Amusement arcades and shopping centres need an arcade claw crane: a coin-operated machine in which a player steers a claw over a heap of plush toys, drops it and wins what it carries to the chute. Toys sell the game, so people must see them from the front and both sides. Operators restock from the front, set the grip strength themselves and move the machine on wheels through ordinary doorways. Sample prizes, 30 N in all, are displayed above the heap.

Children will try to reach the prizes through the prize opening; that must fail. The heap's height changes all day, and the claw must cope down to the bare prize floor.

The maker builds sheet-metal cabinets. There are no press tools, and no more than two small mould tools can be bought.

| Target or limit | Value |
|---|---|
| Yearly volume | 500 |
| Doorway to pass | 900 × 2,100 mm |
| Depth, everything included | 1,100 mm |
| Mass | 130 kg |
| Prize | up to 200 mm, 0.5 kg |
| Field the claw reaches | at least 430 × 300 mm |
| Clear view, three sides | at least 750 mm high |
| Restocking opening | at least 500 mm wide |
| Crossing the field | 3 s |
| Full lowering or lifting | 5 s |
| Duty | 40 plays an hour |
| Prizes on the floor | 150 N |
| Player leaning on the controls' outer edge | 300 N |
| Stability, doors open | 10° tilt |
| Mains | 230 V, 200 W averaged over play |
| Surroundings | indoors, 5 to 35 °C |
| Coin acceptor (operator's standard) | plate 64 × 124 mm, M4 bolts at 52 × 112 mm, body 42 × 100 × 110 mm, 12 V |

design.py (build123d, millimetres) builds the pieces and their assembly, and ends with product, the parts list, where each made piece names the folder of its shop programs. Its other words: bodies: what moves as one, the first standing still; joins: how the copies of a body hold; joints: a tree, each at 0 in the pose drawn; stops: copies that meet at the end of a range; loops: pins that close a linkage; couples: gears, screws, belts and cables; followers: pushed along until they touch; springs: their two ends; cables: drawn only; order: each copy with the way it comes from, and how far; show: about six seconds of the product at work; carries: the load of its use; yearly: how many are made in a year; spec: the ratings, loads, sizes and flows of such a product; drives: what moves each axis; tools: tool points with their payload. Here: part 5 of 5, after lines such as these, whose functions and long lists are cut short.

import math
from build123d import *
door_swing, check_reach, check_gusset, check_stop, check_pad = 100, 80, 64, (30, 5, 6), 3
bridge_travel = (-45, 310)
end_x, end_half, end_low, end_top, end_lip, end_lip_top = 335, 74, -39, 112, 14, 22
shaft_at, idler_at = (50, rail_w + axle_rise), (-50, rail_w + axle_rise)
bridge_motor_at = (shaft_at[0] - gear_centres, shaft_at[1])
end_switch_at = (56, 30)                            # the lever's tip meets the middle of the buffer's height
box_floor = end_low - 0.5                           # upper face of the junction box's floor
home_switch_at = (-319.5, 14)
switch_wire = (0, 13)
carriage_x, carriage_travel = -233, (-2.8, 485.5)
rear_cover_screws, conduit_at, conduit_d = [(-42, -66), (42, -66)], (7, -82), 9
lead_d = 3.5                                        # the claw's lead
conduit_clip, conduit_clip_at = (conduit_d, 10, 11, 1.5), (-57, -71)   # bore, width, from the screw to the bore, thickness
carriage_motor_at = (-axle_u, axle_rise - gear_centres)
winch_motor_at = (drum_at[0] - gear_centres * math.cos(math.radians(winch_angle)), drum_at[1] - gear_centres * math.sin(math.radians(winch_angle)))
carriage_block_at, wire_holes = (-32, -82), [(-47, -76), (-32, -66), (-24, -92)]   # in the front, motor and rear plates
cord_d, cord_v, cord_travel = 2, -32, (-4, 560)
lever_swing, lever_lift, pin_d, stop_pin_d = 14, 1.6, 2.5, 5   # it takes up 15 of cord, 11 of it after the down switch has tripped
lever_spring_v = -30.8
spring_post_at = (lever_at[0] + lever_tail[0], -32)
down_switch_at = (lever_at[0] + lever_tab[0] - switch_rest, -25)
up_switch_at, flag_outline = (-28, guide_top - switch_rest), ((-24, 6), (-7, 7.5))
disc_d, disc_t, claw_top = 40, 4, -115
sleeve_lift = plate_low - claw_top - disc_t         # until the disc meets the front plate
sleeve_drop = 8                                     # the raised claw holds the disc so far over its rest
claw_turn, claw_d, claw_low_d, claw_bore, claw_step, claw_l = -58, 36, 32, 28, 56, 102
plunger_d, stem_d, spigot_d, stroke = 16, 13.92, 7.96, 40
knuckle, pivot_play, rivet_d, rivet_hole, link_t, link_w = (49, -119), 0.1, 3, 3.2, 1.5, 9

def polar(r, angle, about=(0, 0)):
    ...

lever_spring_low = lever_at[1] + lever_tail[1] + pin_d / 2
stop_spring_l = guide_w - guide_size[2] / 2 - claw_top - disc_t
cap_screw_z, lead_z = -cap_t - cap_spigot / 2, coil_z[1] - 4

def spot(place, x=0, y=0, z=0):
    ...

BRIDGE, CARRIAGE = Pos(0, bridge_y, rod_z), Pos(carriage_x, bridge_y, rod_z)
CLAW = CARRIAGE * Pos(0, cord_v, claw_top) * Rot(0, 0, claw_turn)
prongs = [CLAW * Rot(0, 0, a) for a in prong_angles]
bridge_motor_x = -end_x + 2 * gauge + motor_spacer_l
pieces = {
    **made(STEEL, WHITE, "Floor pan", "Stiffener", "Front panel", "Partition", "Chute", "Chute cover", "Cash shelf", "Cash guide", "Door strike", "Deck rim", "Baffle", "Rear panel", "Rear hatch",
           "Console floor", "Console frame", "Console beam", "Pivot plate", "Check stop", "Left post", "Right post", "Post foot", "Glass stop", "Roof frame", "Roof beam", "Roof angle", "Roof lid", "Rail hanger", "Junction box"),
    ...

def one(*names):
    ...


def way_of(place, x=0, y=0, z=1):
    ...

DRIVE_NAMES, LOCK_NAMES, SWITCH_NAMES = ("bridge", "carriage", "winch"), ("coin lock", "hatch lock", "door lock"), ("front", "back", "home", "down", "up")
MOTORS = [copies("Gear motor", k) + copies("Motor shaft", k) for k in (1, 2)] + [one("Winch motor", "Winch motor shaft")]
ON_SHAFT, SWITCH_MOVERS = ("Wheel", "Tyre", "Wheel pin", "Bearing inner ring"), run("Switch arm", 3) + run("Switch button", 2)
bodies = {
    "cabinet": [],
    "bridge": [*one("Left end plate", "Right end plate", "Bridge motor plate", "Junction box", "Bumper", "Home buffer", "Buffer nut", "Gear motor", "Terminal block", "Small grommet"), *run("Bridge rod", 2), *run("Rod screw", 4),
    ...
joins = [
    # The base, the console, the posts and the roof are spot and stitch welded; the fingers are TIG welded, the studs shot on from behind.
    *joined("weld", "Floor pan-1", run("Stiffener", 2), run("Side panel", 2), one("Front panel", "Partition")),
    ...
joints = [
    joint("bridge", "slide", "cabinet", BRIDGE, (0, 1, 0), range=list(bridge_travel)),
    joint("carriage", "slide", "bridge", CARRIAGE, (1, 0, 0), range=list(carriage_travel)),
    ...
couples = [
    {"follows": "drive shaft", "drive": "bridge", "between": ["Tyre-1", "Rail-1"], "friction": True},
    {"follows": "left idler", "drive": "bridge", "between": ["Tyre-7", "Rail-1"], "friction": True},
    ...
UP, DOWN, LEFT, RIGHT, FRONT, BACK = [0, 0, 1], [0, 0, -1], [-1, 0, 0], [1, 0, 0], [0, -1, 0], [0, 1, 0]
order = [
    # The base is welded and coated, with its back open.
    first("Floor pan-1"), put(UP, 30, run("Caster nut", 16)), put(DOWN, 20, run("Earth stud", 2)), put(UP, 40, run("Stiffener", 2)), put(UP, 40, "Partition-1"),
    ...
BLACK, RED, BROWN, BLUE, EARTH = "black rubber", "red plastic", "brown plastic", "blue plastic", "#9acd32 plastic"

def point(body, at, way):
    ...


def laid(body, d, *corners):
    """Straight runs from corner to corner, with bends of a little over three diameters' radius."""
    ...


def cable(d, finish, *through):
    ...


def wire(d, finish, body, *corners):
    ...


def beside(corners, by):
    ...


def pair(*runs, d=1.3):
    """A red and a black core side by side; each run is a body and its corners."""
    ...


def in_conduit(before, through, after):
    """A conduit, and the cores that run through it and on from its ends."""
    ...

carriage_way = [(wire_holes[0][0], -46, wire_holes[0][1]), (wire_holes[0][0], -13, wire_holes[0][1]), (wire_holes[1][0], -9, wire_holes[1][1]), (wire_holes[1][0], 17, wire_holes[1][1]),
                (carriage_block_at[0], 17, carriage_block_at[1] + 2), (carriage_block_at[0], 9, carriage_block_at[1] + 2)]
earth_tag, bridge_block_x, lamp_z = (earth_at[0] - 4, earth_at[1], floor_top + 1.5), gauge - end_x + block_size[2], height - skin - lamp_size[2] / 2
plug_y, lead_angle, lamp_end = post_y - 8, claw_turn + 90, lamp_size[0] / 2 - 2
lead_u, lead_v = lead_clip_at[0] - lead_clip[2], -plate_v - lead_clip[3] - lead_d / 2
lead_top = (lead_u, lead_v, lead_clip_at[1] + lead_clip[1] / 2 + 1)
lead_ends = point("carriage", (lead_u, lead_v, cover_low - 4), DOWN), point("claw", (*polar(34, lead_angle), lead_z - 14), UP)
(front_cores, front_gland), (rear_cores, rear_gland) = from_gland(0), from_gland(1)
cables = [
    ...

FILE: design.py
    # The second spans the carriage's whole travel, and hangs along the side pane, outside the open claw.
    *in_conduit(front_cores, [*front_gland, point("bridge", (-358, -68, -235), (-0.15, -0.1, -1)), point("bridge", (-364, -18, -292), (0, 1, 0)), point("carriage", (-130, 26, -235), (0.05, 0, 1)),
                              *laid("carriage", conduit_d, (-122, conduit_at[0], -150), (-118, *conduit_at), (conduit_clip_at[0] + conduit_clip[1] / 2 + 1, *conduit_at))],
                [point("carriage", (carriage_block_at[0] - 9, *conduit_at), RIGHT)]),

    # On the bridge
    *(wire(1.6, finish, "bridge", (bridge_block_x - 1, -v, -8), (-315, -v, -8), (-315, -30 - v, 25), (-315, -30 - v, shaft_at[1] + v), (-251 + v, -30 - v, shaft_at[1] + v),
           (-251 + v, tag, shaft_at[1]), (bridge_motor_x + 51, tag, shaft_at[1])) for finish, v, tag in ((RED, 1, bridge_motor_at[0] - 12), (BLACK, 5, bridge_motor_at[0] + 12))),
    *(core for side in (-1, 1) for core in pair(("bridge", (-end_x - 5, side * (end_switch_at[0] + 2), end_switch_at[1] + 17), (-end_x - 6, side * 38, end_switch_at[1] + 17),
                                                 (-end_x - 6, side * 38, switch_wire[1]), (-end_x - 7, side * 1.8, switch_wire[1]), (bridge_block_x - 2, side * 1.8, switch_wire[1]), (bridge_block_x - 2, side * 1.8, -3)))),
    *pair(("bridge", (home_switch_at[0] + 2, 31, box_floor + 6), (home_switch_at[0] + 3, 31, -22), (home_switch_at[0] + 3, 5, -22), (bridge_block_x - 1, 5, -10))),

    *(wire(1.6, finish, "carriage", (wire_holes[2][0] + u, 9, carriage_block_at[1] - 5), (wire_holes[2][0] + u, 18, wire_holes[2][1] + w), (wire_holes[2][0] + u, 60, wire_holes[2][1] + w),
           (at[0] + tag, 60, at[1]), (at[0] + tag, 52, at[1])) for at, w in ((carriage_motor_at, 1.5), (winch_motor_at, -1)) for finish, tag, u in ((RED, -12, 1.5), (BLACK, 12, -1))),
    *pair(("carriage", (down_switch_at[0] + 2, -30, down_switch_at[1] + 17), (down_switch_at[0] + 2, -30, down_switch_at[1] + 22), (-40.5, -30, down_switch_at[1] + 22),
           (-40.5, -30, down_switch_at[1] + 12), (-40.5, -46, down_switch_at[1] + 6), *beside(carriage_way, (1.2, 0, 1.6))), d=1.1),
    *pair(("carriage", (up_switch_at[0] - 17, -30, up_switch_at[1] + 2), (up_switch_at[0] - 17, -46, up_switch_at[1] + 2), *beside(carriage_way, (1.2, 0, -1.6))), d=1.1),
    *pair(("carriage", *beside(carriage_way, (-1.8, 0, 0))[::-1], (lead_u, -46, -85), (lead_u, lead_v - 1, -92), (lead_u, lead_v - 1, lead_top[2]))),
    cable(lead_d, BLACK, point("carriage", lead_top, DOWN), lead_ends[0]),
    cable(8, BLACK, lead_ends[0], point("claw", (-56, 24, -110), (0.1, 0.25, -1)), point("claw", (-28, 46, -156), (1, 0.55, 0)), point("claw", (2, 58, -112), (0.15, -0.05, 1)), lead_ends[1]),
    cable(lead_d, BLACK, lead_ends[1], point("claw", (*polar(claw_d / 2 + 2, lead_angle), lead_z), (*polar(-1, lead_angle), 0))),
]

product = {
    "name": "Arcade claw crane", "yearly": 500, "pieces": pieces, "bodies": bodies, "joins": joins, "joints": joints, "couples": couples,
    "stops": [
        {"joint": "bridge", "at": bridge_travel[0], "between": ["Retainer-2", "Front buffer-2"]},
        {"joint": "bridge", "at": bridge_travel[1], "between": ["Retainer-2", "Rear buffer-2"]},
        {"joint": "carriage", "at": carriage_travel[0], "between": ["Front cover-1", "Home buffer-1"]},
        {"joint": "carriage", "at": carriage_travel[1], "between": ["Rear cover-1", "Bumper-1"]},
        {"joint": "grip", "at": 0, "between": ["Plunger-1", "Stem bush-1"]},
        {"joint": "grip", "at": stroke, "between": ["Claw hub-1", "Stop washer-1"]},
        {"joint": "top stop", "at": -sleeve_drop, "between": ["Stop flag-1", "Guide block-1"]},
        {"joint": "top stop", "at": sleeve_lift, "between": ["Stop disc-1", "Front plate-1"]},
        {"joint": "glass door", "at": door_swing, "between": ["Check arm-1", "Check pad-1"]},
        {"joint": "slack lever", "at": 0, "between": ["Slack lever-1", "Stop pin-1"]},
        {"joint": "slack lever", "at": lever_swing, "between": ["Slack lever-1", "Stop pin-2"]},
    ],
    "loops": [{"between": [f"prong {k}", f"link {k}"], "at": spot(p, knuckle[0], 0, knuckle[1]), "axis": way_of(p, 0, 1, 0)} for k, p in enumerate(prongs, 1)],
    "followers": [
        {"joint": "top stop", "between": ["Stop disc-1", "Claw cap-1"], "toward": -1},
        *({"joint": f"{name} switch", "between": [copy, cam], "toward": -1}
          for name, copy, cam in zip(SWITCH_NAMES, SWITCH_MOVERS, one("Front buffer", "Rear buffer", "Rear cover", "Slack lever", "Stop flag"))),
    ],
    "springs": [
        {"copy": "Stop spring-1", "from": ["top stop", spot(CARRIAGE, 0, cord_v, claw_top + disc_t)], "to": ["carriage", spot(CARRIAGE, 0, cord_v, claw_top + disc_t + stop_spring_l)]},
        {"copy": "Lever spring-1", "from": ["slack lever", spot(CARRIAGE, spring_post_at[0], lever_spring_v, lever_spring_low)],
         "to": ["carriage", spot(CARRIAGE, spring_post_at[0], lever_spring_v, spring_post_at[1] - pin_d / 2)]},
    ],
    # The travel motors give 0.17 N m, the winch's 0.33 N m, and the cogs double that. That is 28 N at the wheels; the tyres slip at 22 N on the bridge and 11 N on the carriage.
    # The coil pulls 9 N open, 30 N at mid-stroke and 45 N shut.
    "drives": [
        {"joint": "bridge", "by": MOTORS[0], "rated": 22, "peak": 22, "speed": 200},
        {"joint": "carriage", "by": MOTORS[1], "rated": 11, "peak": 11, "speed": 200},
        {"joint": "winch", "by": MOTORS[2], "rated": 0.66, "peak": 1.65, "speed": 480},
        {"joint": "grip", "by": ["Claw coil-1", "Plunger-1"], "rated": 30, "peak": 45, "speed": 135},
    ],
    "tools": [{"on": "Claw hub-1", "at": spot(CLAW, 0, 0, -200), "payload_kg": 0.5}],
    "carries": [{"on": ["Playfield-1"], "newtons": 150}, {"on": ["Shelf-1"], "newtons": 15}, {"on": ["Shelf-2"], "newtons": 15}],   # plush prizes
    "cables": cables, "order": order,
    "show": [
        {"light": True, "seconds": 0.3},
        {"move": {"bridge": 170, "carriage": 330}, "seconds": 1.2},
        {"move": {"winch": 1790}, "seconds": 1.3}, {"move": {"grip": stroke}, "seconds": 0.4}, {"move": {"winch": 0}, "seconds": 1.3},
        {"move": {"bridge": 0, "carriage": 0}, "seconds": 1.2}, {"move": {"grip": 0}, "seconds": 0.4},
    ],
    "spec": {"grams": 115000, "volts": 230, "watts": 200},
}
